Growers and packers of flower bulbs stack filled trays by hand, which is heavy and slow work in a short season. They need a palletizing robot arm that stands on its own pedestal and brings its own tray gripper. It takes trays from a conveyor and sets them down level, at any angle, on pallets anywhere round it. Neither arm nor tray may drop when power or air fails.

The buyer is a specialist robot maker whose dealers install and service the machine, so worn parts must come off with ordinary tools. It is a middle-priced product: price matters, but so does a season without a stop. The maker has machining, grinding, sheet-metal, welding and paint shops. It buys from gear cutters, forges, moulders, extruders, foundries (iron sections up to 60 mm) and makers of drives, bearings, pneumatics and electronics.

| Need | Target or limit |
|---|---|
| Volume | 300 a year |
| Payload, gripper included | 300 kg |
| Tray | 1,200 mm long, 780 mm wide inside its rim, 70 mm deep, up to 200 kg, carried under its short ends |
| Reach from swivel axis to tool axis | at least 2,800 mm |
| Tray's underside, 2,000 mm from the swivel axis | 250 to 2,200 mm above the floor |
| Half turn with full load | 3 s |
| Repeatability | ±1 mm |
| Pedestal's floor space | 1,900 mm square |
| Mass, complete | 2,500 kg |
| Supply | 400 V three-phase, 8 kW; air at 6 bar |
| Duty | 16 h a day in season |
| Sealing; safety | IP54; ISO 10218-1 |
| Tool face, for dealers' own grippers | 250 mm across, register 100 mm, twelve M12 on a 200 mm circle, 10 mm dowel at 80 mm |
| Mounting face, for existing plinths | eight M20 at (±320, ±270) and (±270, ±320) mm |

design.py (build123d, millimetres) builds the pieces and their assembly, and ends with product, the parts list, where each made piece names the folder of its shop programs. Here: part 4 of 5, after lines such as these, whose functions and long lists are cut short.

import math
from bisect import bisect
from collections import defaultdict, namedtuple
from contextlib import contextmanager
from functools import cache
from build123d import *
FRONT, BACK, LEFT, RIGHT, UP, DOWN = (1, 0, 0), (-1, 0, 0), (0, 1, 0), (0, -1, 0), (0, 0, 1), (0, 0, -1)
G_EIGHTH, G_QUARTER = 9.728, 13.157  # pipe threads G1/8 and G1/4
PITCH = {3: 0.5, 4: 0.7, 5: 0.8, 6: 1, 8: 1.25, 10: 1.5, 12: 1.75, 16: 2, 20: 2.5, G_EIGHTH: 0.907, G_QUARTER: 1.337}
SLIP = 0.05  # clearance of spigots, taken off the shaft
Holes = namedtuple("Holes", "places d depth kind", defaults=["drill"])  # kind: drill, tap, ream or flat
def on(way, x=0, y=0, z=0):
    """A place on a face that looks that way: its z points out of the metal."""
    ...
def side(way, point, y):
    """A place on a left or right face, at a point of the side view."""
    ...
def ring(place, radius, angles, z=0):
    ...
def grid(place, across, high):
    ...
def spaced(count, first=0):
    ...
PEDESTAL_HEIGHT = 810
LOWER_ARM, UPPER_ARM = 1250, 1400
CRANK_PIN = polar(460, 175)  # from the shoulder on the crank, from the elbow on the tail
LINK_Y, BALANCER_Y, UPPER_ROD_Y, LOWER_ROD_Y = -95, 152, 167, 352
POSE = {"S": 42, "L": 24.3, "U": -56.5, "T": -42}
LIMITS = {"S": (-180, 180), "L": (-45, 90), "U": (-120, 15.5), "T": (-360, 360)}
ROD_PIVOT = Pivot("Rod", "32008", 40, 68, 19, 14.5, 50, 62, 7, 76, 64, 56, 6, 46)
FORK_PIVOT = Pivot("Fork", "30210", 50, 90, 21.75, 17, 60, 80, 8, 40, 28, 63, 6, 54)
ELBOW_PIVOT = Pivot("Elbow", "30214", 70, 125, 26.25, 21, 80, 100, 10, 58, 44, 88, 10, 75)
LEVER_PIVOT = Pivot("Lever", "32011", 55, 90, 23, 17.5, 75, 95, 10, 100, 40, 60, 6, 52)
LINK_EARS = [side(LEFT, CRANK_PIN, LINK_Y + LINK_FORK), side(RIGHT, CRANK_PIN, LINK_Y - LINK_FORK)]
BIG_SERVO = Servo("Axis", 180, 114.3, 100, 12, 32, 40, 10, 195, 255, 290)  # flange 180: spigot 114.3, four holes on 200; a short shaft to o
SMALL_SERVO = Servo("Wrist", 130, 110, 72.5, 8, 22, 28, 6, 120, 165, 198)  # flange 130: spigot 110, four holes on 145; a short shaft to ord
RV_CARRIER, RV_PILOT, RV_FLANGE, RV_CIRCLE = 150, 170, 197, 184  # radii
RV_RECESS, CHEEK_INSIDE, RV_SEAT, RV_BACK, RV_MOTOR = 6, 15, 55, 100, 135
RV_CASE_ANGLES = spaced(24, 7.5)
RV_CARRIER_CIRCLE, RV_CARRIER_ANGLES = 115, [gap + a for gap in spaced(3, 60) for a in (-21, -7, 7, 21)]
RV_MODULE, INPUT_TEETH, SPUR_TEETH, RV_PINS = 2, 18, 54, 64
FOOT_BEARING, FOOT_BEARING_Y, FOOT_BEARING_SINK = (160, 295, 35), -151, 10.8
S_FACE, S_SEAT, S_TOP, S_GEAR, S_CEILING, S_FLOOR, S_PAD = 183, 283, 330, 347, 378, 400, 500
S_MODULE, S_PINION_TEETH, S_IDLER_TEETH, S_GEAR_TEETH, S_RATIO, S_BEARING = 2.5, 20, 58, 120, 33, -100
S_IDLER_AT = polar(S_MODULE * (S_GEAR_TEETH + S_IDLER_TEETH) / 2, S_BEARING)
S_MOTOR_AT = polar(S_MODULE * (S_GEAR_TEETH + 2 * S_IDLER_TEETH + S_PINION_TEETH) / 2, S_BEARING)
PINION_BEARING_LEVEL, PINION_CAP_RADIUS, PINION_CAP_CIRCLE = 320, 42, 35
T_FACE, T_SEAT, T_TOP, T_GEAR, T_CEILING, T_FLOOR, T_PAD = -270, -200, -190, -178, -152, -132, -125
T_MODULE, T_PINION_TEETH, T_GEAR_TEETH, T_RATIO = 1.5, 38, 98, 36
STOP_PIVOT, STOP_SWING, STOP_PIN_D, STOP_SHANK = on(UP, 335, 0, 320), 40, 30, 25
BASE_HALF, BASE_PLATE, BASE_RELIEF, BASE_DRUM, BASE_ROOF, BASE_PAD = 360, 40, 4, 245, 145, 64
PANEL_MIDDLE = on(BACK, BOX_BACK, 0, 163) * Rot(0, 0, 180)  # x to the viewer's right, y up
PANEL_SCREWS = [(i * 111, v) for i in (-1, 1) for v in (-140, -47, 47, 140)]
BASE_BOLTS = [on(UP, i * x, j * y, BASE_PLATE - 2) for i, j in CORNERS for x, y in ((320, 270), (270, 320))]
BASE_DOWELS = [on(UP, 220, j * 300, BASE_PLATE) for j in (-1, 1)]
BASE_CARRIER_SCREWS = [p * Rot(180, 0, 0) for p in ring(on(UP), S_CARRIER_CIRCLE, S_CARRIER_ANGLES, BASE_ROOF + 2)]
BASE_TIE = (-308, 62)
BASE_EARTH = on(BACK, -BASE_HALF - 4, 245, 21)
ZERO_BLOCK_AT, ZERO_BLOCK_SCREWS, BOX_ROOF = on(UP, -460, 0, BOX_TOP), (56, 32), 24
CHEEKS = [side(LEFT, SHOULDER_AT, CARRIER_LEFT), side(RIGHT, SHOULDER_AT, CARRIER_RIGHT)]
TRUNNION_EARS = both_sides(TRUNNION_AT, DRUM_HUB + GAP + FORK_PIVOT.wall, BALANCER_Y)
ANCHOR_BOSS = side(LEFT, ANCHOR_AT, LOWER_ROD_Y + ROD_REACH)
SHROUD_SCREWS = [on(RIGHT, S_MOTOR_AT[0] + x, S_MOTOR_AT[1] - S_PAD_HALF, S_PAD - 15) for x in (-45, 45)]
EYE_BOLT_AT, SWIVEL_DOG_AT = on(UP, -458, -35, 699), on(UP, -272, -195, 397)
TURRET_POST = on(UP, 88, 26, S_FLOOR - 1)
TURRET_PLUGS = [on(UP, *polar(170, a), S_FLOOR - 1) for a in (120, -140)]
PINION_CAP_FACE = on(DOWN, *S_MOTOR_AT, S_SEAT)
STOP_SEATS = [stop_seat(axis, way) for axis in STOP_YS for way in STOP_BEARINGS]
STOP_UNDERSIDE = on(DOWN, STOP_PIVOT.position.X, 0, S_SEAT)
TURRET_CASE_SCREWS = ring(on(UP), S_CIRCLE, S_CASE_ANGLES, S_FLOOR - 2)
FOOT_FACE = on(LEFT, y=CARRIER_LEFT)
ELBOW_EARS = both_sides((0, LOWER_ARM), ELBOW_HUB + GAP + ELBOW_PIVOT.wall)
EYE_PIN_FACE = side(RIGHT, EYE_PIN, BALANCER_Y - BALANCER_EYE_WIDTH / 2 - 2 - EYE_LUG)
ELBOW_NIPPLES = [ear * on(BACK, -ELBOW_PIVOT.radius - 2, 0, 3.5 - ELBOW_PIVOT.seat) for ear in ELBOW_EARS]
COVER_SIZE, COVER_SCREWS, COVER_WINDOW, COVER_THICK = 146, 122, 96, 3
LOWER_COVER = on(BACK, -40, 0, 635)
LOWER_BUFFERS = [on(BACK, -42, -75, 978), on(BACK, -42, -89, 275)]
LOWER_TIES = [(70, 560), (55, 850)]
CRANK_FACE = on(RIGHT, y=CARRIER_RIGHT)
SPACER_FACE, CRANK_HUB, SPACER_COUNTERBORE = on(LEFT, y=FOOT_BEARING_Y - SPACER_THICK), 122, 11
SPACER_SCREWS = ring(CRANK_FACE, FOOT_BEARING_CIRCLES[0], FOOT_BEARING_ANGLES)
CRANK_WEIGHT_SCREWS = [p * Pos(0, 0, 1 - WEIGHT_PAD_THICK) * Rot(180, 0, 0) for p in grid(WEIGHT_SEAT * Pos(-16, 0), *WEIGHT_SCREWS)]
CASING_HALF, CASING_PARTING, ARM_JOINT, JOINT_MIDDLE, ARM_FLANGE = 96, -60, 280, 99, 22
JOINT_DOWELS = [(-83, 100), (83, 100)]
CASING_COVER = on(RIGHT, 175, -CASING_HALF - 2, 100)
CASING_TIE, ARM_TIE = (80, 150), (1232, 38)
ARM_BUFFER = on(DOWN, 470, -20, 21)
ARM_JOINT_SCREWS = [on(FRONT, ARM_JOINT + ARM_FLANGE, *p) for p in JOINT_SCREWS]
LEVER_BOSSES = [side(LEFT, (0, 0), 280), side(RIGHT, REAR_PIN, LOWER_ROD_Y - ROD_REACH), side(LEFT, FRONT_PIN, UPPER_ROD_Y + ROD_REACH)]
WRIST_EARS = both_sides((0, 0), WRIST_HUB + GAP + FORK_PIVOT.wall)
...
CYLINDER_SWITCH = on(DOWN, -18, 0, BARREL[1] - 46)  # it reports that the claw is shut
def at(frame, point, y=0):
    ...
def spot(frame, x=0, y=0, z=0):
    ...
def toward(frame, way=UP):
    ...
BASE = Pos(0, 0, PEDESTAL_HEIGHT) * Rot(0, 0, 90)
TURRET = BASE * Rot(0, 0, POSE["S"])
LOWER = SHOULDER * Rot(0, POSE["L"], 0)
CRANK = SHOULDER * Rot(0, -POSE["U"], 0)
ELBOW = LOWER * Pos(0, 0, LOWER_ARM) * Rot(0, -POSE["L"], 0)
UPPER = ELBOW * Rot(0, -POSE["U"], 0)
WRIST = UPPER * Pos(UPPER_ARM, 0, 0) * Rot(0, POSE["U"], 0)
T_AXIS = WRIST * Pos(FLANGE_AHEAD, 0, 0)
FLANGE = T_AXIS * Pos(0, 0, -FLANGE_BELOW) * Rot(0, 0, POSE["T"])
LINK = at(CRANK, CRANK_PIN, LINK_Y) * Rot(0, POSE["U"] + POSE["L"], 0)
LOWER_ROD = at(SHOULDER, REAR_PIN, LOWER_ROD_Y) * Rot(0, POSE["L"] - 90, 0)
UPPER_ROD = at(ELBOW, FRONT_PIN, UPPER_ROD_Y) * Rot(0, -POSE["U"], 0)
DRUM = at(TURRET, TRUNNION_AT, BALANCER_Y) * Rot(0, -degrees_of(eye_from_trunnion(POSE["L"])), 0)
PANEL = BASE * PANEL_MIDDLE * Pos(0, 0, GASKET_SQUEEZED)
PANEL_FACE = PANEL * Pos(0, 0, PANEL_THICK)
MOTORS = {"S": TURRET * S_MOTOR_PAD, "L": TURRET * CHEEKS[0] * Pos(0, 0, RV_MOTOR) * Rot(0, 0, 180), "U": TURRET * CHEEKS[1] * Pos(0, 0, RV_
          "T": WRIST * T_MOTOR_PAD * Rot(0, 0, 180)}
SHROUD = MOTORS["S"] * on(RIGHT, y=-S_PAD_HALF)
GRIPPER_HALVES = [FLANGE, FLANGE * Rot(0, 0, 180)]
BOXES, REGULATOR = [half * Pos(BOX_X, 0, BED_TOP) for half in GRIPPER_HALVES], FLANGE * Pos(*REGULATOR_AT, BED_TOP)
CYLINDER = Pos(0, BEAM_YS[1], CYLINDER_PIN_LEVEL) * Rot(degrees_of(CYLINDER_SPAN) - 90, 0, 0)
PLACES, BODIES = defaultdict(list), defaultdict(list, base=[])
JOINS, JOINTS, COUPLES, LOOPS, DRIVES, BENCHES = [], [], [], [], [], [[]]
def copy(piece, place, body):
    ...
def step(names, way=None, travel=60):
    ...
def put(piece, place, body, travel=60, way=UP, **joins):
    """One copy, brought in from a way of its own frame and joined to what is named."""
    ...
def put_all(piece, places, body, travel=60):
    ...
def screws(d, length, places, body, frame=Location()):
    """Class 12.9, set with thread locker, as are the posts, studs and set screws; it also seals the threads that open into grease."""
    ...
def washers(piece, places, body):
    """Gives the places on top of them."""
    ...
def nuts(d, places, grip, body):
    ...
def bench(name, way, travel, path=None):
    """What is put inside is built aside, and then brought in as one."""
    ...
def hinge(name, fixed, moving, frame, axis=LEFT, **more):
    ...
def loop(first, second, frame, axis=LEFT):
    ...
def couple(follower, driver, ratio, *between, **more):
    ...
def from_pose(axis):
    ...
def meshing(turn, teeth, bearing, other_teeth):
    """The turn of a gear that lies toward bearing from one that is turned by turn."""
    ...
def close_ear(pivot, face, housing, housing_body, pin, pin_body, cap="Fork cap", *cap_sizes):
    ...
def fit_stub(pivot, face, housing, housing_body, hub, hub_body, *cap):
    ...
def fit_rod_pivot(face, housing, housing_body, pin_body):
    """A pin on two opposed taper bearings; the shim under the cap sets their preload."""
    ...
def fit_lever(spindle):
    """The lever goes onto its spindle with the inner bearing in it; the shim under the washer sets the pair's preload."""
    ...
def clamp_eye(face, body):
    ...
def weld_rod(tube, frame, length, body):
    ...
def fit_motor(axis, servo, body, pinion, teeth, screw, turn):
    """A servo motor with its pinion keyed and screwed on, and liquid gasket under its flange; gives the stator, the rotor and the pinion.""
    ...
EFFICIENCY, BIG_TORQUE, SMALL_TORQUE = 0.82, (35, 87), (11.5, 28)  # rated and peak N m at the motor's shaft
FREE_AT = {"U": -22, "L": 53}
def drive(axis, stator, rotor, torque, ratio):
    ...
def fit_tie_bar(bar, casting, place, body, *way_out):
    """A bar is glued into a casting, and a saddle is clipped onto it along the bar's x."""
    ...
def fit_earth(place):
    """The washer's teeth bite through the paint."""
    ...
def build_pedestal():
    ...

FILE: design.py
def build_swivel():
    sun = TURRET * Rot(0, 0, S_BEARING)
    with bench("base", UP, 100):
        base = put("Base", BASE, "base")
        put("Tunnel seal", BASE * TUNNEL_SEAL_AT, "base", 270, DOWN, glue=base)
        fit_tie_bar("Long tie bar", base, BASE * side(LEFT, BASE_TIE, 0) * Rot(0, 0, 180), "base", (220, 0, 0))
        case, carrier, sleeve_in = step([copy("Swivel reducer case", TURRET, "turret"), copy("Swivel reducer carrier", BASE, "base"), copy("Swivel reducer input", sun, "S gear")], UP)
        screws(20, 70, BASE_CARRIER_SCREWS, "base", BASE)
        put("Swivel tube", BASE * Pos(0, 0, S_FACE), "base", 420, DOWN, press=carrier)
    for place in BASE_DOWELS:
        put("Base dowel", BASE * place * Pos(0, 0, -BASE_PLATE - 18), "base", 70, press=base)
    for piece, sheet in (("Lifting plate", LIFTING_PLATE), ("Front lifting plate", FRONT_LIFTING_PLATE)):
        for hand, place in ((1, on(UP, z=BASE_PAD)), (-1, on(DOWN, z=BASE_PAD + LIFTING_THICK))):
            put(piece, BASE * place, "base", 200, LEFT)
            put_all("Lifting bolt", [BASE * Pos(p.position.X, hand * p.position.Y, BASE_PAD + LIFTING_THICK) for p in sheet.drilled[0].places], "base")
    screws(20, 60, BASE_BOLTS, "base", BASE)
    fit_earth(BASE * BASE_EARTH)
    block = BASE * ZERO_BLOCK_AT * Pos(0, 0, ZERO_BLOCK[0] / 2) * Rot(0, -90, 0)
    put("Zero block", block, "base", way=FRONT)
    screws(12, 40, [p * Pos(0, 0, -ZERO_BLOCK_SINK) for p in ZERO_BLOCK_HOLES.places], "base", block)
    centre = put("Swivel gear", sun * Pos(0, 0, S_GEAR), "S gear", 80)
    screws(8, 25, ring(sun, S_SUN[1], spaced(6), S_GEAR + S_WEB), "S gear")
    put("Swivel O-ring", TURRET * Pos(0, 0, S_RING_LEVEL), "turret", 120)
    idler_turn = meshing(S_BEARING, S_GEAR_TEETH, S_BEARING, S_IDLER_TEETH)
    post = TURRET * Pos(*S_IDLER_AT, IDLER_LEVEL)
    with bench("turret", UP, 140):
        turret = put("Turret", TURRET, "turret")
        with bench("idler", None, 0, [toward(TURRET, (-0.55 * S_IDLER_AT[0], -0.55 * S_IDLER_AT[1], 0)), [0, 0, -110]]):
            idler = put("Idler gear", post * Rot(0, 0, idler_turn), "S idler")
            for place in (post * on(DOWN, z=IDLER_HIGH), post * on(UP, z=IDLER_LOW)):
                outer, _ = step([copy("Idler bearing outer", place, "S idler"), copy("Idler bearing inner", place, "turret")], DOWN, 40)
                JOINS.append([outer, idler, "press"])
            put("Idler circlip", post * on(DOWN, z=IDLER_LOW - SLIP), "S idler", 10, snap=idler)
        put("Idler post", post, "turret", 140, DOWN, press=turret)
        BENCHES[-1].append({"put": [copy("Idler sleeve", post, "turret")], "path": [[0, 0, 45], toward(TURRET, (0, 40, 0))]})
        screws(8, 35, [post * Pos(0, 0, IDLER_SLEEVE_TOP)], "turret")
        put("Pinion bearing outer", TURRET * Pos(*S_MOTOR_AT, PINION_BEARING_LEVEL), "turret", 60, DOWN, press=turret)
        put("Pinion cap", TURRET * PINION_CAP_FACE, "turret")
        screws(6, 20, PINION_CAP[1].places, "turret", TURRET * PINION_CAP_FACE)
        put("Stop lever", TURRET * STOP_PIVOT, "stop lever", 100, FRONT)
        put("Stop pin", TURRET * STOP_PIVOT, "turret", 65)
        put("Clamp washer", TURRET * STOP_UNDERSIDE, "turret", 20)
        screws(12, 30, [STOP_UNDERSIDE * Pos(0, 0, CLAMP_WASHER_THICK)], "turret", TURRET)
        for seat in STOP_SEATS:
            put("Buffer", TURRET * seat, "turret", 20)
        put("Swivel tube seal", TURRET * on(DOWN, z=S_FLOOR - 4), "turret", 30, DOWN, press=turret)
    screws(12, 140, TURRET_CASE_SCREWS, "turret", TURRET)
    put_all("Screw plug", [TURRET * p for p in TURRET_PLUGS], "turret", 20)
    put("Cable post", TURRET * TURRET_POST, "turret", 20)
    stator, rotor, pinion = fit_motor("S", BIG_SERVO, "turret", "Swivel pinion", S_PINION_GEARING, 160, meshing(idler_turn, S_IDLER_TEETH, S_BEARING, S_PINION_TEETH))
    with bench("fan", toward(SHROUD), 200):
        put("Motor shroud", SHROUD, "turret")
        put("Fan", SHROUD * Pos(*FAN_AT, SHROUD_THICK), "turret")
        heads = grid(SHROUD * Pos(*FAN_AT, SHROUD_THICK + FAN_THICK), FAN_SCREWS, FAN_SCREWS)
        screws(4, 65, heads, "turret")
        nuts(4, heads, SHROUD_THICK + FAN_THICK, "turret")
    screws(6, 12, [p * Pos(0, 0, SHROUD_THICK) for p in SHROUD_SCREWS], "turret", TURRET)
    put("Swivel dog", TURRET * SWIVEL_DOG_AT, "turret", 25)
    put("Eye bolt", TURRET * EYE_BOLT_AT, "turret", 35)
    hinge("S", "base", "turret", TURRET * Pos(0, 0, S_SEAT), UP, range=from_pose("S"))
    hinge("S gear", "base", "S gear", TURRET * Pos(0, 0, S_TOP), UP)
    hinge("S idler", "turret", "S idler", post, UP)
    hinge("stop lever", "turret", "stop lever", TURRET * STOP_PIVOT, UP, range=[-STOP_SWING, STOP_SWING])
    couple("S gear", "S", -S_RATIO, sleeve_in, case, unit=True)
    couple("S idler", "S gear", -S_GEAR_TEETH / S_IDLER_TEETH * (S_RATIO + 1) / S_RATIO, idler, centre, planet=True)
    couple("S rotor", "S idler", -S_IDLER_TEETH / S_PINION_TEETH, pinion, idler)
    drive("S", stator, rotor, BIG_TORQUE, (S_RATIO + 1) * S_GEAR_TEETH / S_PINION_TEETH)


def build_shoulder_drive(axis, cheek, link, face, body):
    """A reducer goes in through the cheek; its case is bolted to the turret and its carrier to the link."""
    fixed, output = TURRET * cheek, link * face
    spurs = [output * Rot(0, 0, a) * Pos(RV_SPUR_CIRCLE, 0) * Rot(0, 0, meshing(0, INPUT_TEETH, 0, SPUR_TEETH)) for a in spaced(3)]
    with bench(f"{axis} reducer", toward(fixed), 110):
        _, carrier, *wheels = step([copy("Shoulder reducer case", fixed, "turret"), copy("Shoulder reducer carrier", output, body),
                                    *[copy("Shoulder reducer spur", place, f"{axis} spur {k}") for k, place in enumerate(spurs, 1)]])
        put("Cheek O-ring", fixed * Pos(0, 0, RV_PILOT_RING), "turret", 50, DOWN)
        put("Adapter O-ring", fixed * Pos(0, 0, RV_COVER_RING), "turret", 20)
        put("Carrier O-ring", output * Pos(0, 0, O_RING_GROOVE / 2), body, 20, DOWN)
    screws(12, 70, ring(fixed, RV_CIRCLE, RV_CASE_ANGLES, RV_BACK), "turret")
    screws(16, 80, ring(output, RV_CARRIER_CIRCLE, RV_CARRIER_ANGLES, RV_DECK), body)
    adapter = MOTORS[axis] * Pos(0, 0, -RV_MOTOR)
    put("Motor adapter", adapter, "turret", 20)
    screws(8, 25, MOTOR_ADAPTER[1].places, "turret", adapter)
    put_all("Screw plug", [adapter * p for p in ADAPTER_PLUGS], "turret", 15)
    put("Cable post", adapter * ADAPTER_POST, "turret", 20)
    turn = (MOTORS[axis].inverse() * output).orientation.Z
    stator, rotor, pinion = fit_motor(axis, BIG_SERVO, "turret", "Input pinion", INPUT_GEARING, 60, turn)
    for k, (place, wheel) in enumerate(zip(spurs, wheels), 1):
        hinge(f"{axis} spur {k}", body, f"{axis} spur {k}", place * Pos(0, 0, RV_DECK), UP)
        couple(f"{axis} spur {k}", axis, -RV_PINS, wheel, carrier, unit=True)
    ratio = 1 + RV_PINS * SPUR_TEETH / INPUT_TEETH
    couple(f"{axis} rotor", f"{axis} spur 1", -ratio / RV_PINS, pinion, wheels[0], planet=True)
    drive(axis, stator, rotor, BIG_TORQUE, ratio)


def build_arms():
    with bench("lower arm", toward(LOWER), 400):
        lower = put("Lower arm", LOWER, "lower arm")
        for point, way, rise in zip(LOWER_TIES, (RIGHT, LEFT), (60, 185)):
            fit_tie_bar("Long tie bar", lower, LOWER * side(way, point, 0) * Rot(0, 0, 90), "lower arm", (rise, 0, 0), (0, 250, 0))
        put_all("Buffer", [LOWER * p for p in LOWER_BUFFERS], "lower arm", 20)
        rings = on(LEFT, y=FOOT_BEARING_Y)
        step([copy("Foot bearing outer", LOWER * rings, "lower arm"), copy("Foot bearing inner", CRANK * rings, "crank")], toward(LOWER, RIGHT))
        screws(10, 45, FOOT_BEARING_SCREWS, "lower arm", LOWER * rings)
        put("Crank spacer", CRANK * SPACER_FACE, "crank", 30, DOWN)
        crank = put("Crank", CRANK, "crank", 200, RIGHT)
        screws(10, 100, [p * Pos(0, 0, -SPACER_COUNTERBORE) for p in SPACER_SCREWS], "crank", CRANK)
    build_shoulder_drive("L", CHEEKS[0], LOWER, FOOT_FACE, "lower arm")
    build_shoulder_drive("U", CHEEKS[1], CRANK, CRANK_FACE, "crank")
    hinge("L", "turret", "lower arm", TURRET * CHEEKS[0], UP, range=from_pose("L"), after={"U": FREE_AT["U"] - POSE["U"]})
    hinge("U", "turret", "crank", TURRET * CHEEKS[1], UP, range=from_pose("U"), after={"L": FREE_AT["L"] - POSE["L"]})
    with bench("upper arm", toward(LOWER, (1, 0, 1)), 300):
        casing = put("Elbow casing", UPPER, "upper arm")
        fit_tie_bar("Middle tie bar", casing, UPPER * side(LEFT, CASING_TIE, 0), "upper arm", (20, 0, 0), (0, 50, 0), (220, 0, 0))
        for y, z in JOINT_DOWELS:
            put("Arm dowel", UPPER * on(FRONT, ARM_JOINT - 12, y, z), "upper arm", 20, press=casing)
        arm = put("Upper arm", UPPER, "upper arm", way=FRONT)
        for row in (ARM_JOINT_SCREWS[:5], ARM_JOINT_SCREWS[5:]):
            screws(10, 50, washers("Arm washer", [UPPER * p for p in row], "upper arm"), "upper arm")
        fit_tie_bar("Middle tie bar", arm, UPPER * side(LEFT, ARM_TIE, 0), "upper arm", (20, 0, 0), (0, 30, 0), (300, 0, 0))
        put("Buffer", UPPER * ARM_BUFFER, "upper arm", 20)
    fit_stub(ELBOW_PIVOT, LOWER * ELBOW_EARS[0], lower, "lower arm", casing, "upper arm", "Spindle cap", THICK_CAP, 0)
    fit_lever("Spindle cap-1")
    fit_stub(ELBOW_PIVOT, LOWER * ELBOW_EARS[1], lower, "lower arm", casing, "upper arm", "Elbow cap", THICK_CAP, THICK_CAP)
    put_all("Grease nipple", [LOWER * p for p in ELBOW_NIPPLES], "lower arm", 10)
    link = put("Curved link", LINK, "curved link", 200, BACK)
    for frame, housing, body in ((CRANK, crank, "crank"), (UPPER, casing, "upper arm")):
        pin = put("Link pin", frame * side(LEFT, CRANK_PIN, LINK_Y), "curved link", 135, press=link)
        for ear in LINK_EARS:
            close_ear(FORK_PIVOT, frame * ear, housing, body, pin, "curved link")
    with bench("counterweight", toward(CRANK, BACK), 60):
        weight, filling = put("Counterweight", CRANK, "crank"), copy("Weight filling", CRANK, "crank")
        BENCHES[-1].append({"put": [filling], "in_place": "poured"})
        JOINS.append([filling, weight, "glue"])
    screws(16, 60, CRANK_WEIGHT_SCREWS, "crank", CRANK)
    hinge("elbow", "lower arm", "upper arm", ELBOW)
    hinge("lever", "lower arm", "lever", ELBOW * Pos(0, 240, 0))
    hinge("crank pin", "crank", "curved link", LINK)
    loop("curved link", "upper arm", at(UPPER, CRANK_PIN, LINK_Y))


def build_wrist():
    sun, output = T_AXIS * Rot(0, 0, -90), T_AXIS * Rot(0, 0, POSE["T"])
    with bench("wrist", toward(WRIST, (1, 0, -1)), 200):
        housing = put("Wrist housing", WRIST, "wrist")
        put("Flange tube seal", T_AXIS * on(DOWN, z=T_FLOOR - 4), "wrist", 25, DOWN, press=housing)
        with bench("T reducer", DOWN, 60):
            _, carrier, sleeve_in = step([copy("Flange reducer case", T_AXIS, "wrist"), copy("Flange reducer carrier", output, "flange"), copy("Flange reducer input", sun, "T gear")])
            centre = put("Flange gear", sun * Pos(0, 0, T_GEAR), "T gear")
            screws(5, 16, ring(sun, T_SUN[1], spaced(6), T_GEAR + T_WEB), "T gear")
            put("Flange O-ring", T_AXIS * Pos(0, 0, T_RING_LEVEL), "wrist")
        screws(10, 70, T_CASE_SCREWS, "wrist", T_AXIS)
        put("Tube O-ring", output * Pos(0, 0, T_FACE + O_RING_GROOVE / 2), "flange", 20, DOWN)
        put("Flange tube", output * Pos(0, 0, T_FACE), "flange", 160, DOWN)
        screws(5, 16, ring(output * on(DOWN, z=T_FACE - T_TUBE_FLANGE), T_TUBE_CIRCLE, spaced(6)), "flange")
        put("Tool flange", FLANGE, "flange", way=DOWN)
        screws(10, 35, TOOL_FLANGE_SCREWS, "flange", FLANGE * Pos(0, 0, TOOL_COUNTERBORE))
        put_all("Screw plug", [WRIST * p for p in WRIST_PLUGS], "wrist", 20)
        put_all("Cable post", [WRIST * WRIST_POST, WRIST * LEAD_POST], "wrist", 20)
        stator, rotor, pinion = fit_motor("T", SMALL_SERVO, "wrist", "Flange pinion", T_PINION_GEARING, 45, meshing(-90, T_GEAR_TEETH, -90, T_PINION_TEETH) - 180)
        put("Wrist bracket", WRIST * side(RIGHT, WRIST_BRACKET_AT, WRIST_CHEEK[0]) * Pos(WRIST_BRACKET_REACH, 0) * Rot(0, 0, 180), "wrist", 300, RIGHT)
        heads = grid(WRIST * side(LEFT, WRIST_BRACKET_AT, WRIST_CHEEK[1]), *WRIST_BRACKET_SCREWS)
        screws(6, 35, heads, "wrist")
        nuts(6, heads, WRIST_CHEEK[1] - WRIST_CHEEK[0] + WRIST_BRACKET.thickness, "wrist")
    for ear in WRIST_EARS:
        fit_stub(FORK_PIVOT, WRIST * ear, housing, "wrist", "Upper arm-1", "upper arm")
    hinge("wrist", "upper arm", "wrist", WRIST)
    hinge("T", "wrist", "flange", T_AXIS * Pos(0, 0, T_SEAT), UP, range=from_pose("T"))
    hinge("T gear", "flange", "T gear", T_AXIS * Pos(0, 0, T_TOP), UP)
    couple("T gear", "T", T_RATIO, sleeve_in, carrier, unit=True)
    couple("T rotor", "T gear", -T_GEAR_TEETH / T_PINION_TEETH * (T_RATIO + 1) / T_RATIO, pinion, centre, planet=True)
    drive("T", stator, rotor, SMALL_TORQUE, (T_RATIO + 1) * T_GEAR_TEETH / T_PINION_TEETH)


def build_levelling():
    lever = "Levelling lever-1"
    for tube, frame, length, body, ends in (
            ("Lower rod tube", LOWER_ROD, LOWER_ARM, "lower rod", [(TURRET * ANCHOR_BOSS, "Turret-1", "turret"), (ELBOW * LEVER_BOSSES[1], lever, "lever")]),
            ("Upper rod tube", UPPER_ROD, UPPER_ARM, "upper rod", [(ELBOW * LEVER_BOSSES[2], lever, "lever"), (WRIST * WRIST_BOSS, "Wrist housing-1", "wrist")])):
        weld_rod(tube, frame, length, body)
        for end in ends:
            fit_rod_pivot(*end, body)
            clamp_eye(end[0], body)
        hinge(body, ends[0][2], body, frame)
        loop(body, ends[1][2], frame * Pos(length, 0, 0))


def build_balancer():
    """A press holds the head down on the springs while its screws go in."""
    head_face, rod_back, eye_at = DRUM * DRUM_ENDS[0].place, DRUM * on(FRONT, x=PULL_ROD_BACK), DRUM * on(RIGHT, x=EYE_OUT) * Rot(0, 0, 180)
    with bench("balancer", toward(DRUM, BACK), 600):
        drum = put("Balancer drum", DRUM, "drum")
        with bench("pull rod", toward(rod_back), 480):
            put("Pull rod", rod_back, "pull rod")
            put("Spring plate", rod_back, "pull rod", way=DOWN)
            screws(20, 55, [rod_back * on(DOWN, z=-PLATE_THICK)], "pull rod")
        for name, spring in SPRINGS.items():
            put(name, DRUM * on(BACK, x=SPRING_SEATS[spring][1]), "drum", 520, DOWN)
        with bench("balancer head", toward(head_face), 140):
            head = put("Balancer head", head_face, "drum")
            put("Guide bush", head_face * Pos(0, 0, BUSH_SHOULDER), "drum", 70, press=head)
            put("Rod wiper", head_face * on(DOWN, z=HEAD_HUB[1] - 1), "drum", 20, DOWN, press=head)
        screws(12, 40, BALANCER_HEAD[1].places, "drum", head_face)
        put("Eye stud", rod_back * Pos(0, 0, PULL_ROD_LENGTH + 34), "pull rod", 45)
        with bench("balancer eye", toward(rod_back), 45):
            eye = put("Balancer eye", eye_at, "pull rod")
            put("Eye bush", eye_at, "pull rod", press=eye)
        put("End cover", DRUM * DRUM_ENDS[1].place, "drum")
        screws(6, 16, END_COVER[1].places, "drum", DRUM * DRUM_ENDS[1].place)
    for ear in TRUNNION_EARS:
        fit_stub(FORK_PIVOT, TURRET * ear, "Turret-1", "turret", drum, "drum", "Trunnion cap", THICK_CAP, TRUNNION_CROWN)
    put("Balancer pin", LOWER * EYE_PIN_FACE, "lower arm", 120)
    screws(6, 20, BALANCER_PIN[4].places, "lower arm", LOWER * EYE_PIN_FACE)
    put("Screw plug", LOWER * EYE_PIN_FACE * BALANCER_PIN[1].places[0], "lower arm", 15)
    hinge("trunnion", "turret", "drum", DRUM)
    JOINTS.append({"name": "balancer", "type": "slide", "on": "drum", "moves": "pull rod", "at": spot(head_face), "axis": toward(head_face),
                   "range": [math.hypot(*eye_from_trunnion(lean)) - EYE_OUT for lean in (0, LIMITS["L"][1])]})
    loop("pull rod", "lower arm", DRUM * Pos(EYE_OUT, 0, 0))


def bolt_through(places, over=0, under=0):
    """Bolts a plate that lies over or under the profile; the head or nut on the bare side gets a washer."""
    screws(8, 70, places if over else washers("Profile washer", places, "flange"), "flange")
    backs = [place * on(DOWN, z=-over - PROFILE - under) for place in places]
    put_all("Nut M8", backs if under else washers("Profile washer", backs, "flange"), "flange", 25)


def build_gripper():
    with bench("gripper", DOWN, 60):
        disc = put("Gripper disc", FLANGE * Pos(0, 0, -GRIPPER_DISC_THICK), "flange")
        gussets = [put("Gripper gusset", half * on(RIGHT, y=GUSSET_Y), "flange", way=RIGHT, weld=disc) for half in GRIPPER_HALVES]
        put("Gripper bed", FLANGE * Pos(0, 0, FRAME_TOP), "flange", way=DOWN, weld=gussets)
        put("Cable post", FLANGE * Pos(*GRIPPER_POST_AT, BED_TOP), "flange", 20)
        put("Tool dowel", FLANGE * TOOL_DOWEL * Pos(0, 0, -9), "flange", 30, DOWN, press=disc)
    screws(12, 30, [on(DOWN, *p, -GRIPPER_DISC_THICK) for p in TOOL_BOLTS], "flange", FLANGE)
    for half, box in zip(GRIPPER_HALVES, BOXES):
        put("Valve box", box, "flange", 200, FRONT)
        screws(8, 25, [on(DOWN, *p, FRAME_TOP) for p in four(*BOX_FEET, (BOX_X, 0))], "flange", half)
        put("Inner beam", half * Pos(0, BEAM_YS[0], FRAME_LEVEL) * Rot(0, 90, 0), "flange", way=FRONT)
    with bench("regulator", toward(REGULATOR, RIGHT), 60):
        put("Filter regulator", REGULATOR, "flange")
        for port in REGULATOR_THREADS.places:
            put("Hose fitting", REGULATOR * port, "flange", 12)
    screws(8, 25, [on(DOWN, *REGULATOR_AT, FRAME_TOP)], "flange", FLANGE)
    for point in BED_BOLTS:
        bolt_through([FLANGE * Pos(*point, BED_TOP)], GRIPPER_PLATE)
    outside = RAIL_X + PROFILE / 2
    for half in GRIPPER_HALVES:
        put("Gripper rail", half * on(RIGHT, RAIL_X, 0, FRAME_LEVEL), "flange", way=FRONT)
    for half in GRIPPER_HALVES:
        put("Outer beam", half * Pos(0, BEAM_YS[1], FRAME_LEVEL) * Rot(0, 90, 0), "flange", way=FRONT)
    for half in GRIPPER_HALVES:
        screws(8, 70, washers("Profile washer", [half * on(FRONT, outside, k * y, FRAME_LEVEL) for k in (-1, 1) for y in BEAM_YS], "flange"), "flange")
        for y in (-BEAM_YS[0], BEAM_YS[0]):
            put("Joint plate", half * Pos(0, y, FRAME_TOP), "flange", 110, FRONT)
            bolt_through([half * Pos(u, y + v, FRAME_TOP + JOINT_THICK) for u, v, _ in JOINT_PLATE.holes], JOINT_THICK)
        for y in (-GUIDE_Y, GUIDE_Y):
            put("Tray guide", half * Pos(outside + GUIDE_PROUD, y, FRAME_TOP - PROFILE) * Rot(0, 180, 0), "flange")
            bolt_through([half * Pos(RAIL_X, y + across, FRAME_TOP) for across in GUIDE_BOLTS], under=BRACKET_THICK)
    for half, hand in zip(GRIPPER_HALVES, ("left", "right")):
        claw, barrel_body, rod_body, axle = f"{hand} claw", f"{hand} cylinder", f"{hand} piston", half * on(FRONT, 0, CLAW_Y, FRAME_LEVEL)
        with bench(claw, DOWN, 100):
            shaft = put("Claw shaft", axle, claw)
            put("Claw lever", axle * Pos(0, 0, CYLINDER_PLANE), claw, 420, weld=shaft)
            put("Claw", axle * Pos(0, 0, outside - 0.5 - CLAW_THICK), claw, weld=shaft)
            put("Claw", axle * Pos(0, 0, 0.5 - outside), claw, way=DOWN, weld=shaft)
        for z, way, face in ((outside, UP, FRONT), (-outside - CLAW_THICK, DOWN, BACK)):
            cheek = put("Hinge plate", axle * Pos(0, 0, z), "flange", way=way)
            put("Claw bush", axle * Pos(0, 0, z), "flange", way=way, press=cheek)
            bolt_through([half * on(face, face[0] * (outside + CLAW_THICK), y, FRAME_LEVEL) for y in HINGE_SCREW_YS], CLAW_THICK)
        foot = half * Pos(CYLINDER_PLANE, BEAM_YS[1], FRAME_TOP)
        put("Cylinder bracket", foot, "flange")
        bolt_through([foot * Pos(x, 0, BRACKET_THICK) for x in BRACKET_BOLTS], BRACKET_THICK)
        cylinder = half * CYLINDER
        parts = step([copy("Cylinder barrel", cylinder, barrel_body), copy("Cylinder rod", cylinder, rod_body)], toward(half, BACK), 40)
        put("Shoulder screw", cylinder * on(BACK, CYLINDER_PLANE), "flange", 30)
        put("Shoulder screw", cylinder * on(BACK, CYLINDER_PLANE, 0, CYLINDER_LENGTH), claw, 30)
        hinge(claw, "flange", claw, axle, UP, range=[0, CLAW_OPEN])
        hinge(barrel_body, "flange", barrel_body, cylinder, FRONT)
        JOINTS.append({"name": rod_body, "type": "slide", "on": barrel_body, "moves": rod_body, "at": spot(cylinder, z=BARREL[1]), "axis": toward(cylinder), "range": list(STROKE)})
        loop(rod_body, claw, cylinder * Pos(0, 0, CYLINDER_LENGTH), FRONT)
        DRIVES.append({"joint": claw, "by": parts, "rated": 7, "peak": 13, "speed": 120})  # 25 mm bore at 6 bar, 31 to 45 mm off the shaft

def close_covers():
    put("Panel gasket", BASE * PANEL_MIDDLE, "base")
    with bench("panel", toward(PANEL), 60):
        put("Connector panel", PANEL, "base")
        for point in HOODS_AT.values():
            put("Bulkhead socket", PANEL_FACE * Pos(point), "base")
            screws(4, 8, grid(PANEL_FACE * Pos(*point, 4), *HOOD_SCREWS), "base")
        for pieces, nut, point in ((["Signal socket"], "Socket nut", SIGNAL_SOCKET_AT), (["Air valve", "Air valve knob"], "Bulkhead nut", AIR_PORT_AT)):
            step([copy(piece, PANEL_FACE * Pos(point), "base") for piece in pieces], toward(PANEL))
            put(nut, PANEL * on(DOWN, *point), "base")
        JOINS.append(["Air valve knob-1", "Air valve-1", "press"])  # the knob comes fitted to its spindle
        put("Screw plug", PANEL_FACE * Pos(SPARE_PORT_AT), "base", 15)
        put("Plug nut", PANEL * on(DOWN, *SPARE_PORT_AT), "base", 15)
        fit_earth(PANEL * on(DOWN, *EARTH_AT))
        put("Nut M6", PANEL_FACE * Pos(EARTH_AT), "base", 15)
        corners = [PANEL * on(DOWN, *p) for p in four(*BOARD_SCREWS, BOARD_AT)]
        put_all("Board standoff", corners, "base", 10)
        put("Battery board", PANEL * on(DOWN, *BOARD_AT, -BOARD_STANDOFF), "base")
        screws(3, 6, [p * Pos(0, 0, BOARD_STANDOFF + BOARD_THICK) for p in corners], "base")
    screws(6, 16, [Pos(p) for p in PANEL_SCREWS], "base", PANEL_FACE)
    for k, point in enumerate(HOODS_AT.values(), 1):
        hood = put("Cable hood", PANEL_FACE * Pos(point), "base")
        clip = copy("Locking clip", PANEL_FACE * Pos(point), "base")
        BENCHES[-1].append({"put": [clip], "path": [toward(PANEL, (0, 8, 0)), toward(PANEL, (0, 0, 100))]})
        JOINS.extend([clip, other, "clamp"] for other in (hood, f"Bulkhead socket-{k}"))
    put("Signal plug", PANEL_FACE * Pos(SIGNAL_SOCKET_AT), "base")
    lock = BASE * Pos(-282, -150, BASE_PAD + LIFTING_THICK) * Rot(0, 0, -90) * on(RIGHT)
    with bench("transport lock", None, 0, [[0, 0, 25], [300, 0, 0]]):
        lock_web = put("Lock web", lock * Pos(0, 0, -LOCK_THICK / 2), "base", rests="Lifting plate-2")
        put("Lock foot", lock * Pos(LOCK_TOE, 0) * Rot(0, 0, 180 - LOCK_SLANT) * Rot(90, 0, 0), "base", weld=lock_web)
    for place, body in ((LOWER * LOWER_COVER, "lower arm"), (UPPER * CASING_COVER, "upper arm")):
        put("Arm cover", place, body, 30)
        put_all("Cover screw", grid(place * Pos(0, 0, COVER_THICK), COVER_SCREWS, COVER_SCREWS), body, 20)


# ---------------------------------------------------------------- wiring

# Rails, all from the controller's cabinet, whose stop circuit takes the drives' power away and lets the brakes fall in:
#   400 V three-phase, one amplifier an axis: S, L, U 16.5 A at rated torque (41 A for a second), T 5.8 A (14 A); sockets "power 1" (S, L) and "power 2" (U, T)
#   24 V, 5 A: one brake output an axis, 1 A each, in the motor's cable; the swivel motor's fan, 0.75 A, on "power 1"
#   5 V, 0.5 A: four serial absolute encoders, one input each; socket "encoders", then the battery board, whose 3.6 V cell keeps the counts
#   24 V, 0.3 A: for each claw one output to its valve, which shuts it when it has no current, and two inputs, "shut" and "air"; socket "signal"
#   Air, 6 bar: shut-off valve, filter regulator on the gripper, two valve boxes, two cylinders
# Each rail's fuse or breaker is in the cabinet. Base and panel have an earth screw each, and every motor an earth core of its own.
# The motor cables' screens are clamped in the plugs' shells and on the inserts' screen bars; the encoders' screens meet on the board, which its screws earth.
ENCODER_BUS = ["+5V", "GND", *[f"{axis}_{line}" for axis in POSE for line in ("DA", "DB")], "SCREEN"]
DATA_COLOURS = ["red", "black", "white", "brown", "green", "yellow", "grey", "pink", "blue", "violet", "orange"]
MOTOR_FEEDS = {"S": ("power 1", 0), "L": ("power 1", 1), "U": ("power 2", 0), "T": ("power 2", 1)}  # socket, and which of its two motors
INSERT_PINS = [*map(str, range(1, 19)), "PE1", "PE2", "PE3"]  # the last three are terminals of the leading earth contact
VALVE_CORES = [("+24V", "brown"), ("SHUT", "white"), ("0V", "blue"), ("VALVE", "black"), ("AIR", "grey")]  # in the order of the M12 socket's pins


def encoder_nets(axis):
    return ["+5V", "GND", "BAT", "GND", f"{axis}_DA", f"{axis}_DB", "SCREEN"]


def end(piece, by, place, **more):
    return {"on": piece, "by": by, "at": spot(place), "out": toward(place), "row": toward(place, LEFT), **more}


def tie(piece, frame, point, along, **more):
    return {"tie": piece, "at": spot(frame, *point), "along": toward(frame, along), **more}


def led(frame, *points):
    return [spot(frame, *point) for point in points]


def motor_cables(axis):
    inlet, n = MOTOR_FEEDS[axis]
    size, d, amps = (1, 8.8, 5.8) if axis == "T" else (4, 13, 16.5)
    # In the order of the M23 power socket: 1, 2, earth, 4, 5, 6
    cores = [(f"{axis}_U", 3 * n + 1, "brown", amps), (f"{axis}_V", 3 * n + 2, "black", amps), ("PE", 19 + n, "green-yellow", 0),
             (f"{axis}_BRAKE", 7 + 2 * n, "red 1 mm2", 1), ("0V", 8 + 2 * n, "blue 1 mm2", 1), (f"{axis}_W", 3 * n + 3, "grey", amps)]
    return [{"kind": f"6x{size} screened robot cable", "d": d, "from": inlet, "to": f"{axis} motor",
             "cores": [[net, INSERT_PINS[pin - 1], str(k), colour, a] for k, (net, pin, colour, a) in enumerate(cores, 1)]},
            {"kind": "7x0.25 screened robot cable", "from": f"{axis} board", "to": f"{axis} encoder",
             "cores": [[net, str(k), str(k), DATA_COLOURS[k - 1], 0.13] for k, net in enumerate(encoder_nets(axis), 1)]}]


def wrist_couplings(way, other):
    """Two plug pairs and a hose union inside the wrist's cheek"""
    return {name: {"by": by, "at": spot(WRIST, 215, 102, z), "out": toward(WRIST, way), "row": toward(WRIST, LEFT), "body": "wrist", "mates": f"{other}.{name}", "keyed": "a marking sleeve"}
            for name, by, z in (("claw 1", "M12 5", 12), ("claw 2", "M12 5", 32), ("union", "fitting", 50))}


def valve_cable(k, first, second, taken=0):
    return {"kind": "5x0.25 robot cable", "from": first, "to": second,
            "cores": [[net if net == "0V" else f"{net}_{k}", str(taken + pin), str(pin), colour, 0.1] for pin, (net, colour) in enumerate(VALVE_CORES, 1)]}


def air_hose(first, second):
    return {"kind": "PU hose 6x4, black", "d": 6, "from": first, "to": second}


def gripper_lead():
    """It lies coiled round the flange's axis, and is changed on its own when it is worn."""
    ends = {**wrist_couplings(FRONT, "Arm"), "regulator": end("Hose fitting-1", "fitting", REGULATOR * REGULATOR_PORTS[0], after="@regulator"),
            **{f"valve {k}": end(f"Valve box-{k}", "M12 5", box * BOX_SOCKET, keyed="a marking sleeve", after=f"Valve box-{k}") for k, box in enumerate(BOXES, 1)}}
    holds = {"wrist": tie("Cable post-5", WRIST * LEAD_POST, (-8, -14, 148), (1, -0.6, -0.2)), "gripper": tie("Cable post-6", FLANGE, (0, 0, -75), DOWN, after="Cable post-6")}
    coil = led(WRIST, (335, 30, -15), (265, -20, -25), (190, 40, -30), (255, 105, -38), (325, 45, -45), (265, -18, -55), (205, 40, -62), (255, 85, -68), (285, 45, -85), (255, 5, -135), (250, 0, -280))
    runs = [*[[name, length, "wrist"] for name, length in (("claw 1", 78), ("claw 2", 78), ("union", 125))], {"via": ["wrist", 1150, *coil, "gripper"], "cover": "braid"},
            *[["gripper", 125, f"valve {k}"] for k in (1, 2)], ["gripper", 200, *led(FLANGE, (0, -GUSSET_Y, -100)), "regulator"]]
    return {"name": "Gripper lead", "after": "@gripper", "ends": ends, "holds": holds, "runs": runs,
            "cables": [*[valve_cable(k, f"claw {k}", f"valve {k}") for k in (1, 2)], air_hose("union", "regulator")]}


def arm_harness():
    inside = {name: PANEL_FACE * on(DOWN, *point, -INSERT_DEPTH) for name, point in {**HOODS_AT, "signal": SIGNAL_SOCKET_AT}.items()}
    ends = {**{name: end(f"Bulkhead socket-{k}", "ferrule", inside[name], pitch=4) for k, name in enumerate(HOODS_AT, 1)},
            "signal": end("Signal socket-1", "solder", inside["signal"], pitch=3), "air": end("Air valve-1", "fitting", PANEL_FACE * on(DOWN, *AIR_PORT_AT, -AIR_NIPPLE)),
            "earth": {"on": "Earth screw-2", "by": "ring M6", "at": spot(PANEL, *EARTH_AT, -EARTH_WASHER), "out": toward(PANEL, FRONT), "row": toward(PANEL, DOWN)},
            "bus": {"board": "Battery board-1", "ref": "J1"}, "fan": end("Fan-1", "lead", SHROUD * on(FRONT, FAN_SIZE / 2, FAN_AT[1] + 50, 30)),
            **wrist_couplings(BACK, "Gripper lead")}
    for k, (axis, motor) in enumerate(MOTORS.items(), 1):
        servo, number = (SMALL_SERVO, 1) if axis == "T" else (BIG_SERVO, k)
        angled = dict(zip(("exit", "row") if axis in "ST" else ("row", "exit"), (toward(motor, FRONT), toward(motor, DOWN))))
        ends[f"{axis} board"] = {"board": "Battery board-1", "ref": f"J{k + 1}", "keyed": "a marking sleeve with the axis's letter"}
        ends[f"{axis} motor"] = end(f"{servo.name} motor brake-{number}", "M23 6", motor * power_socket(servo), **angled)
        ends[f"{axis} encoder"] = end(f"{servo.name} motor encoder-{number}", "M17 7", motor * encoder_socket(servo), **(angled if axis == "T" else {}))
    on_adapter = (0, ADAPTER_POST.position.Y - 21, 105)
    saddles = {"base": HARNESS_RADIUS, "shin": 9, "knee": 9, "elbow": 9, "arm": 9}  # the bundle's radius
    # The ties inside the castings are looped on their saddles at the bench, and drawn tight by their tails
    holds = {**{name: tie(f"Tie saddle-{k}", place, (SADDLE_REACH, r + SADDLE_HALF, 0), FRONT, after=f"Tie saddle-{k}")
                for k, (place, (name, r)) in enumerate(zip(PLACES["Tie saddle"], saddles.items()), 1)},
             "turret": tie("Cable post-1", TURRET, (TURRET_POST.position.X, 0, 545), (1, 0, 1)),
             "wrist": tie("Cable post-4", WRIST * WRIST_POST, (0, -17, 135), (1, 0, -0.6)),
             "left": tie("Cable post-2", MOTORS["L"], on_adapter, UP), "right": tie("Cable post-3", MOTORS["U"], on_adapter, UP)}
    tails = {"base": {"power 1": 213, "power 2": 234, "signal": 300, "air": 345, **{f"{axis} board": 360 for axis in POSE}}, "power 1": {"earth": 100},
             "left": {"L motor": 107, "L encoder": 200}, "right": {"U motor": 107, "U encoder": 200, "S motor": 370, "S encoder": 430, "fan": 320},
             "wrist": {"T motor": 107, "T encoder": 140, "claw 1": 125, "claw 2": 130, "union": 150}}
    fixed = [["turret", 575, *led(TURRET, (200, 110, 610), (225, 290, 620)), "left"], ["turret", 615, *led(TURRET, (200, -110, 610), (225, -315, 620)), "right"],
             ["shin", 232, "knee"], ["elbow", 1185, "arm"]]
    # The lengths that cross joints lie loose; the swivel's is coiled round its axis
    loose = [["base", 1200, *led(BASE, (-185, -15, 82), (-90, -130, 50), (50, -150, 35), (145, -60, 35), (105, 35, 60), (15, 15, 150), (0, 0, 300), (5, 0, 410)), "turret"],
             ["turret", 975, *led(LOWER, (0, 0, -60), (40, 0, 200)), "shin"], ["knee", 740, *led(LOWER, (-3, 0, 1100)), *led(UPPER, (-50, 0, 30)), "elbow"],
             ["arm", 321, *led(WRIST, (0, 0, 0)), "wrist"]]
    runs = [*[[hold, length, name] for hold, lengths in tails.items() for name, length in lengths.items()], *[{"via": via, "cover": "braid"} for via in fixed + loose]]
    cables = [*[cable for axis in POSE for cable in motor_cables(axis)],
              {"kind": "2x0.5 robot cable", "from": "power 1", "to": "fan", "cores": [["FAN", "13", "1", "red", 0.75], ["0V", "14", "2", "blue", 0.75]]},
              *[valve_cable(k, "signal", f"claw {k}", 5 * k - 5) for k in (1, 2)], air_hose("air", "union")]
    link = {"name": "Encoder link", "ends": {name: ends.pop(name) for name in ("encoders", "bus")}, "runs": [["encoders", 225, "bus"]], "after": "Battery board-1",
            "cables": [{"kind": "11x0.14 screened cable", "from": "encoders", "to": "bus",
                        "cores": [[net, str(k), str(k), DATA_COLOURS[k - 1], 0.5 if k < 3 else 0.02] for k, net in enumerate(ENCODER_BUS, 1)]}]}
    return [{"name": "Arm", "after": "@gripper", "ends": ends, "holds": holds, "runs": runs, "cables": cables,
             "wires": [["PE", "power 1.PE3", "earth.1", "4 mm2 green-yellow"]]}, link]


def hose(name, first, second, length, *points):
    return {"name": name, "ends": {"a": end(first[0], "fitting", first[1]), "b": end(second[0], "fitting", second[1])}, "runs": [["a", length, *points, "b"]], "cables": [air_hose("a", "b")]}


def gripper_hoses():
    hoses = []
    for k, (half, box) in enumerate(zip(GRIPPER_HALVES, BOXES), 1):
        hoses.append(hose(f"Supply {k}", (f"Hose fitting-{k + 1}", REGULATOR * REGULATOR_PORTS[k]), (f"Valve box-{k}", box * BOX_INLETS[k - 1]), 110))
        hoses.append({"name": f"Switch lead {k}", "runs": [["switch", 365, "box"]],
                      "ends": {"switch": end(f"Cylinder barrel-{k}", "lead", half * CYLINDER * CYLINDER_SWITCH), "box": end(f"Valve box-{k}", "M8 3", box * BOX_SENSOR)},
                      "cables": [{"kind": "2x0.14 robot cable", "from": "switch", "to": "box", "cores": [[f"+24V_{k}", "1", "1", "brown", 0.01], [f"SHUT_{k}", "2", "3", "blue", 0.01]]}]})
        hoses += [hose(f"{job} {k}", (f"Valve box-{k}", box * outlet), (f"Cylinder barrel-{k}", half * CYLINDER * port), length)
                  for job, outlet, port, length in zip(("Close", "Open"), BOX_PORTS, CYLINDER_PORTS, (330, 445))]
    return hoses


def floor_lines():
    """The cables and the hose hang from the panel to the floor, and go on to the cabinet."""
    floor = -PEDESTAL_HEIGHT
    hoods = {name: {"on": f"Bulkhead socket-{k}", "drawn": f"Cable hood-{k}", "by": "heavy-duty", "place": Pos(point) * HOOD_OUTLET} for k, (name, point) in enumerate(HOODS_AT.items(), 1)}
    signal = {"on": "Signal socket-1", "drawn": "Signal plug-1", "by": "M23 12", "place": Pos(SIGNAL_SOCKET_AT) * SIGNAL_OUTLET}
    air = {"on": "Air valve-1", "by": "fitting", "place": Pos(AIR_PORT_AT) * AIR_OUTLET}
    lines = [("Power line 1", hoods["power 1"], "ready-made motor cable, black", 24, 1110, [(-586, 25, -250), (-580, 45, -520), (-500, 10, -740)], (-250, 0)),
             ("Power line 2", hoods["power 2"], "ready-made motor cable, black", 24, 1090, [(-586, -40, -250), (-580, -10, -520), (-500, -40, -740)], (-250, -50)),
             ("Encoder line", hoods["encoders"], "ready-made encoder cable, black", 17, 1145, [(-586, 70, -250), (-580, 90, -520), (-500, 55, -740)], (-250, 45)),
             ("Signal line", signal, "ready-made control cable, grey", 12, 1560, [(-632, -89, -168), (-720, -98, -474), (-745, -215, -660), (-730, -340, -600), (-655, -395, -558), (-480, -420, -730)], (-280, -420)),
             ("Air line", air, "PVC air hose, white", 20, 1350, [(-700, 60, 150), (-690, 112, 0), (-640, 169, -223), (-590, 282, -480), (-540, 380, -700)], (-330, 470))]
    earth = {"robot": {"on": "Earth screw-1", "by": "ring M6", "at": spot(BASE * BASE_EARTH, z=EARTH_WASHER), "out": toward(BASE, RIGHT), "row": toward(BASE, BACK)},
             "cabinet": {"by": "open", "at": spot(BASE, -250, 130, floor + 4), "out": toward(BASE, BACK)}}
    harnesses = [{"name": "Earth line", "after": "Earth screw-1", "ends": earth, "wires": [["PE", "robot.1", "cabinet.1", "6 mm2 green-yellow"]],
                  "runs": [["robot", 1180, *led(BASE, (-440, 195, 22), (-545, 215, 0), (-552, 245, -150), (-500, 160, -420), (-400, 130, -740)), "cabinet"]]}]
    for name, plug, kind, d, length, points, (x, y) in lines:
        place, last = PANEL_FACE * plug.pop("place"), Vector(points[-1][0] - x, points[-1][1] - y).normalized()
        harnesses.append({"name": name, "ends": {"robot": {**plug, "at": spot(place), "out": toward(place)},
                                                 "cabinet": {"by": "open", "at": spot(BASE, x, y, floor + d / 2 + 1), "out": toward(BASE, tuple(last))}},
                          "runs": [["robot", length, *led(BASE, *points), "cabinet"]], "cables": [{"kind": kind, "d": d, "from": "robot", "to": "cabinet"}]})
    return harnesses


# ---------------------------------------------------------------- the pieces

BLUE, BLACK, GREY, YELLOW = "#1c5ca8 paint", "black paint", "#8b8d8a paint", "#c8922a paint"
MADE = [
    ("cast iron", BLUE, ["Base"]),
    ("ductile iron", BLUE, ["Turret", "Lower arm", "Crank", "Curved link", "Balancer drum"]),
    ("aluminium A356", BLUE, ["Elbow casing", "Upper arm", "Wrist housing"]),  # T6: the foundry's heat treatment is part of the casting step
    ("cast iron", BLUE, ["Levelling lever", "Counterweight"]),
    ("steel C45", BLUE, ["Rod cap", "Fork cap", "Elbow cap", "Trunnion cap", "Lever cap", "Pinion cap", "End cover", "Balancer head", "Clamp washer", "Balancer eye"]),
    ("steel C45", "blackened steel", ["Spring plate", "Tool flange", "Idler sleeve", "Spindle washer", "Swivel tube", "Flange tube"]),
    ("steel C45", "ground steel", ["Crank spacer"]),
    ("alloy steel 42CrMo4", "ground steel", ["Rod pin", "Rod sleeve", "Fork pin", "Elbow pin", "Link pin", "Balancer pin", "Spindle cap", "Idler post", "Stop pin"]),
    ("hardened shaft steel", "ground steel", ["Pull rod"]),
    ("case-hardening steel 16MnCr5", "ground steel", ["Input pinion", "Swivel pinion", "Flange pinion", "Swivel gear", "Flange gear", "Idler gear"]),
    ("phosphor bronze", "bronze", ["Guide bush", "Eye bush"]),
    ("spring steel", "blackened steel", list(SPRINGS)),
    ("aluminium 6061-T6", BLUE, ["Motor adapter"]),
    ("aluminium 6063-T6", "anodised aluminium", ["Gripper rail", "Inner beam", "Outer beam"]),
    ("structural steel S355", BLUE, ["Lower rod tube", "Upper rod tube", "Rod eye", "Stop lever"]),
    ("steel DC01", BLUE, ["Arm cover", "Wrist bracket"]),
    ("steel DC01", GREY, ["Connector panel"]),
    ("steel DC01", BLACK, ["Motor shroud"]),
    ("mild steel S235", "#8a6a2c paint", ["Lifting plate", "Front lifting plate"]),
    ("mild steel S235", YELLOW, ["Lock web", "Lock foot"]),
    ("mild steel S235", GREY, ["Zero block"]),
    ("mild steel S235", "#2b2b2c paint", ["Pedestal top", "Pedestal leg", "Pedestal rail", "Pedestal tie", "Pedestal foot", "Gripper disc", "Gripper gusset", "Gripper bed",
                                          "Hinge plate", "Claw", "Claw lever", "Claw shaft", "Cylinder bracket", "Tray guide", "Joint plate"]),
    ("stainless steel 304", "stainless steel", ["Long tie bar", "Middle tie bar"]),
    ("rubber NBR", "black rubber", ["Panel gasket"]),
    ("foam", "black rubber", ["Tunnel seal"]),
    ("FR4", "green plastic", ["Battery board"]),
]


def female(*patterns):
    return [{"male": False, "d": h.d, "pitch": PITCH[h.d], "from": spot(p), "to": spot(p, z=-h.depth)} for h in patterns for p in h.places]


def male(d, length, pitch=None):
    return [{"male": True, "d": d, "pitch": pitch or PITCH[d], "from": [0, 0, 0], "to": [0, 0, -length]}]


def coupling(outside):
    return [{"male": outside, "d": SIGNAL_THREAD[0], "pitch": 1, "from": [0, 0, SIGNAL_THREAD[1]], "to": [0, 0, SIGNAL_THREAD[2]]}]


def bought(name, material, finish, grams, threads=None):
    return {"bought": name, "material": material, "finish": finish, "grams": grams, **({"threads": threads} if threads else {})}


SHOULDER_REDUCER = "cycloidal reducer, solid, two stages, 64 pins, 5390 N m rated, with main bearings for 11 kN m of tilt and output seal"
SWIVEL_REDUCER = "hollow cycloidal reducer, 33:1, 5880 N m rated, with main bearings, output seal and input sleeve"
FLANGE_REDUCER = "hollow cycloidal reducer, 37:1, 980 N m rated, with main bearings, output seal and input sleeve"
AXIS_MOTOR = "AC servo motor 400 V 5.5 kW, 35 N m, to 4000 rpm, flange 180, with 24 V spring brake and absolute encoder"
WRIST_MOTOR = "AC servo motor 400 V 1.8 kW, 11.5 N m, to 4000 rpm, flange 130, with 24 V spring brake and absolute encoder"
AIR_VALVE = "air shut-off valve G3/8, 10 bar, with knob and bulkhead nipple M16x1.5"
AIR_CYLINDER = "air cylinder ISO 6432, bore 25, stroke 40, with eyes and a reed switch"
CROSSED_ROLLERS = "bolted crossed roller bearing 160 x 295 x 35, sealed, static 173 kN"
BOUGHT = {
    "Shoulder reducer case": bought(SHOULDER_REDUCER, "steel", BLUE, 24000, female(RV_CASE_TAPPED)),
    "Shoulder reducer carrier": bought(SHOULDER_REDUCER, "steel", "ground steel", 32000),
    "Shoulder reducer spur": bought(SHOULDER_REDUCER, "steel", "ground steel", 1500),
    "Swivel reducer case": bought(SWIVEL_REDUCER, "steel", BLUE, 49000, female(S_CASE_TAPPED)),
    "Swivel reducer carrier": bought(SWIVEL_REDUCER, "steel", "ground steel", 95000, female(S_CARRIER_TAPPED)),
    "Swivel reducer input": bought(SWIVEL_REDUCER, "steel", "ground steel", 3900, female(S_SUN_TAPPED)),
    "Flange reducer case": bought(FLANGE_REDUCER, "steel", BLUE, 9000),
    "Flange reducer carrier": bought(FLANGE_REDUCER, "steel", "ground steel", 11000, female(*T_CARRIER_TAPPED)),
    "Flange reducer input": bought(FLANGE_REDUCER, "steel", "ground steel", 700, female(T_SUN_TAPPED)),
    "Axis motor stator": bought(AXIS_MOTOR, "steel", BLACK, 15500),
    "Axis motor rotor": bought(AXIS_MOTOR, "steel", "ground steel", 6500, female(rotor_hole(BIG_SERVO))),
    "Axis motor brake": bought(AXIS_MOTOR, "steel", BLACK, 5000),
    "Axis motor encoder": bought(AXIS_MOTOR, "aluminium", BLACK, 500),
    "Wrist motor stator": bought(WRIST_MOTOR, "steel", BLACK, 6300),
    "Wrist motor rotor": bought(WRIST_MOTOR, "steel", "ground steel", 2100, female(rotor_hole(SMALL_SERVO))),
    "Wrist motor brake": bought(WRIST_MOTOR, "steel", BLACK, 2000),
    "Wrist motor encoder": bought(WRIST_MOTOR, "aluminium", BLACK, 300),
    **{f"{p.name} bearing {part}": bought(f"taper roller bearing {p.bearing}, {p.bore} x {p.od} x {p.width}", "bearing steel 100Cr6", "ground steel", round(share * grams))
       for p, grams in ((ROD_PIVOT, 270), (FORK_PIVOT, 540), (ELBOW_PIVOT, 1250), (LEVER_PIVOT, 550)) for part, share in (("cup", 0.33), ("cone", 0.67))},
    **{f"{p.name} seal": bought(f"rotary shaft seal {p.seal_d} x {p.seal_od} x {p.seal_w}, type A, nbr", "rubber", "black rubber", grams)
       for p, grams in ((ROD_PIVOT, 17), (FORK_PIVOT, 38), (ELBOW_PIVOT, 60), (LEVER_PIVOT, 56))},
    **{f"{p.name} shim": bought(f"shim ring DIN 988 {SHIM_BORES[p.od]} x {p.od} x {SHIM}", "steel", "ground steel", grams) for p, grams in ((ROD_PIVOT, 5), (FORK_PIVOT, 10), (ELBOW_PIVOT, 17))},
    "Spindle shim": bought(f"shim ring DIN 988 42 x 52 x {SHIM}", "steel", "ground steel", 3),
    **{f"Idler bearing {part}": bought("cylindrical roller bearing NJ 204, 20 x 47 x 14", "bearing steel 100Cr6", "ground steel", grams) for part, grams in (("outer", 82), ("inner", 30))},
    "Pinion bearing outer": bought("cylindrical roller bearing RNU 205, 31.5 x 52 x 15", "bearing steel 100Cr6", "ground steel", 100),
    "Pinion bearing inner": bought("loose inner ring of NU 205, 25 x 31.5 x 15", "bearing steel 100Cr6", "ground steel", 33),
    "Foot bearing outer": bought(CROSSED_ROLLERS, "bearing steel 100Cr6", "ground steel", 6500),
    "Foot bearing inner": bought(CROSSED_ROLLERS, "bearing steel 100Cr6", "ground steel", 4900, female(FOOT_BEARING_TAPPED)),
    "Weight filling": bought("steel shot in epoxy casting resin, 5.2 kg a litre", "epoxy resin", "dark grey plastic", 23800),
    "Idler circlip": {**bought("bore circlip DIN 472 47 x 1.75, groove 49.5 x 1.85", "spring steel", "blackened steel", 6.5), "flexible": True},
    "Pinion washer": bought("large washer ISO 7093 M10, 30 x 2.5", "steel", "zinc steel", 12),
    "Arm washer": bought("thick washer DIN 7349 10.5 x 25 x 4, hardened", "steel", "blackened steel", 13),
    "Profile washer": bought("thick washer DIN 6340 8.4 x 23 x 4", "steel", "zinc steel", 11),
    "Grease nipple": bought("grease nipple M6, DIN 71412 A, straight", "zinc steel", "zinc steel", 3.1, male(GREASE_NIPPLE_D, GREASE_NIPPLE_DEEP)),
    "Lifting bolt": {"bought": "ISO4017 M16x55"},
    "Swivel tube seal": bought("rotary shaft seal 110 x 130 x 12, type A, nbr", "rubber", "black rubber", 95),
    "Flange tube seal": bought("rotary shaft seal 50 x 65 x 8, type A, nbr", "rubber", "black rubber", 24),
    "Rod wiper": bought("rod wiper seal 50 x 60 x 7, nbr", "rubber", "black rubber", 12),
    "Swivel O-ring": bought("O-ring 405 x 3, NBR", "rubber NBR", "black rubber", 11),
    "Cheek O-ring": bought("O-ring 335 x 3, NBR", "rubber NBR", "black rubber", 9),
    "Adapter O-ring": bought("O-ring 300 x 3, NBR", "rubber NBR", "black rubber", 8),
    "Carrier O-ring": bought("O-ring 280 x 3, NBR", "rubber NBR", "black rubber", 8),
    "Tube O-ring": bought("O-ring 60 x 3, NBR", "rubber NBR", "black rubber", 2),
    "Flange O-ring": bought("O-ring 195 x 3, NBR", "rubber NBR", "black rubber", 5),
    "Claw bush": bought("wrapped plain bush 20 x 23 x 8, PTFE lined", "bronze", "bronze", 6),
    "Base dowel": {"bought": "ISO2338 12x50"},
    "Arm dowel": {"bought": "ISO2338 8x24"},
    "Tool dowel": {"bought": "ISO2338 10x24"},
    "Eye stud": {"bought": "ROD M20x70"},
    **{f"Nut M{d}": {"bought": f"ISO10511 M{d}"} for d in (4, 6, 8)},
    "Cover screw": {"bought": "ISO7380 M6x12", "finish": "blackened steel"},
    "Earth screw": {"bought": "ISO4762 M6x12"},
    "Earth lock washer": bought("serrated lock washer DIN 6798 A 6.4", "spring steel", "zinc steel", 0.5),
    "Cap plug": {"bought": "ISO4026 M6x6"},
    "Screw plug": bought("screw plug G1/8 with captive NBR seal, hexagon socket 5", "steel", "zinc steel", 8, male(G_EIGHTH, 8)),
    "Shoulder screw": bought("shoulder screw ISO 7379 8 x 16, M6, with locking patch", "steel", "blackened steel", 14, male(6, 11)),
    "Tie saddle": bought("clip-on cable tie mount for 8 mm rod", "PA6", "black plastic", 11),
    "Cable post": bought("hexagon spacer post M10 x 160, male", "steel", "blackened steel", 320, male(10, 14)),
    "Board standoff": bought("hexagon standoff M3 x 10, male and female", "brass", "brass", 2, male(3, 3) + female(Holes([on(UP, z=BOARD_STANDOFF)], 3, 7))),
    "Floor anchor": bought("floor anchor M16 with nut and washer", "steel", "zinc steel", 90),
    "Eye bolt": bought("lifting eye bolt M20", "steel", "zinc steel", 680, male(20, 30)),
    "Swivel dog": bought("polyurethane stop buffer 42 x 42, stud M12", "polyurethane", BLUE, 110, male(12, 20)),
    "Buffer": bought("polyurethane stop buffer 44 x 22, stud M8", "polyurethane", "black rubber", 55, male(8, 14)),
    "Fan": bought("axial fan 150 x 150 x 55, 24 V 18 W, with guard", "aluminium", BLACK, 750),
    "Bulkhead socket": bought("heavy-duty connector size 10B, bulkhead housing with modular insert 500 V: 6 poles 40 A, 12 poles 10 A, earth and screen bar", "aluminium", GREY, 190),
    "Cable hood": bought("heavy-duty connector size 10B, side-entry hood with modular insert 500 V: 6 poles 40 A, 12 poles 10 A, earth and screen bar", "aluminium", GREY, 260),
    "Locking clip": bought("locking clip for heavy-duty connector size 10B", "stainless spring steel 301", "stainless steel", 50),
    "Signal socket": bought("circular connector M23, 12 pins, panel socket", "brass", "nickel", 60, male(20, INSERT_DEPTH, 1.5) + coupling(True)),
    "Signal plug": bought("circular connector M23, 12 pins, angled plug with knurled ring", "brass", "nickel", 180, coupling(False)),
    "Air valve": bought(AIR_VALVE, "aluminium", GREY, 190, male(16, AIR_NIPPLE, 1.5)),
    "Air valve knob": bought(AIR_VALVE, "PA6", "dark grey plastic", 20),
    **{name: bought(f"hex lock nut {size}", "brass", "nickel", round(d / 4), [{"male": False, "d": d, "pitch": PITCH[d] if d == G_EIGHTH else 1.5, "from": [0, 0, 0], "to": [0, 0, 3]}])
       for name, size, d in (("Socket nut", "M20x1.5", 20), ("Bulkhead nut", "M16x1.5", 16), ("Plug nut", "G1/8", G_EIGHTH))},
    "Valve box": bought("valve enclosure 340 x 158 x 150 with 5/2 solenoid valve 24 V 2 W, pilot check valves and pressure switch", "steel", "#b4b4b0 paint", 4200, female(BOX_TAPPED)),
    "Filter regulator": bought("air filter regulator G1/4, 0.5 to 10 bar", "aluminium", "dark grey plastic", 350, female(REGULATOR_TAPPED, REGULATOR_THREADS)),
    "Hose fitting": bought("push-in fitting G1/4 for 6 mm hose", "brass", "nickel", 9, male(G_QUARTER, 8)),
    "Cylinder barrel": bought(AIR_CYLINDER, "stainless steel", "stainless steel", 240),
    "Cylinder rod": bought(AIR_CYLINDER, "stainless steel", "chrome", 110),
}


if __name__ == "__main__":
    build_pedestal()
    build_swivel()
    build_arms()
    build_wrist()
    build_levelling()
    build_balancer()
    build_gripper()
    close_covers()
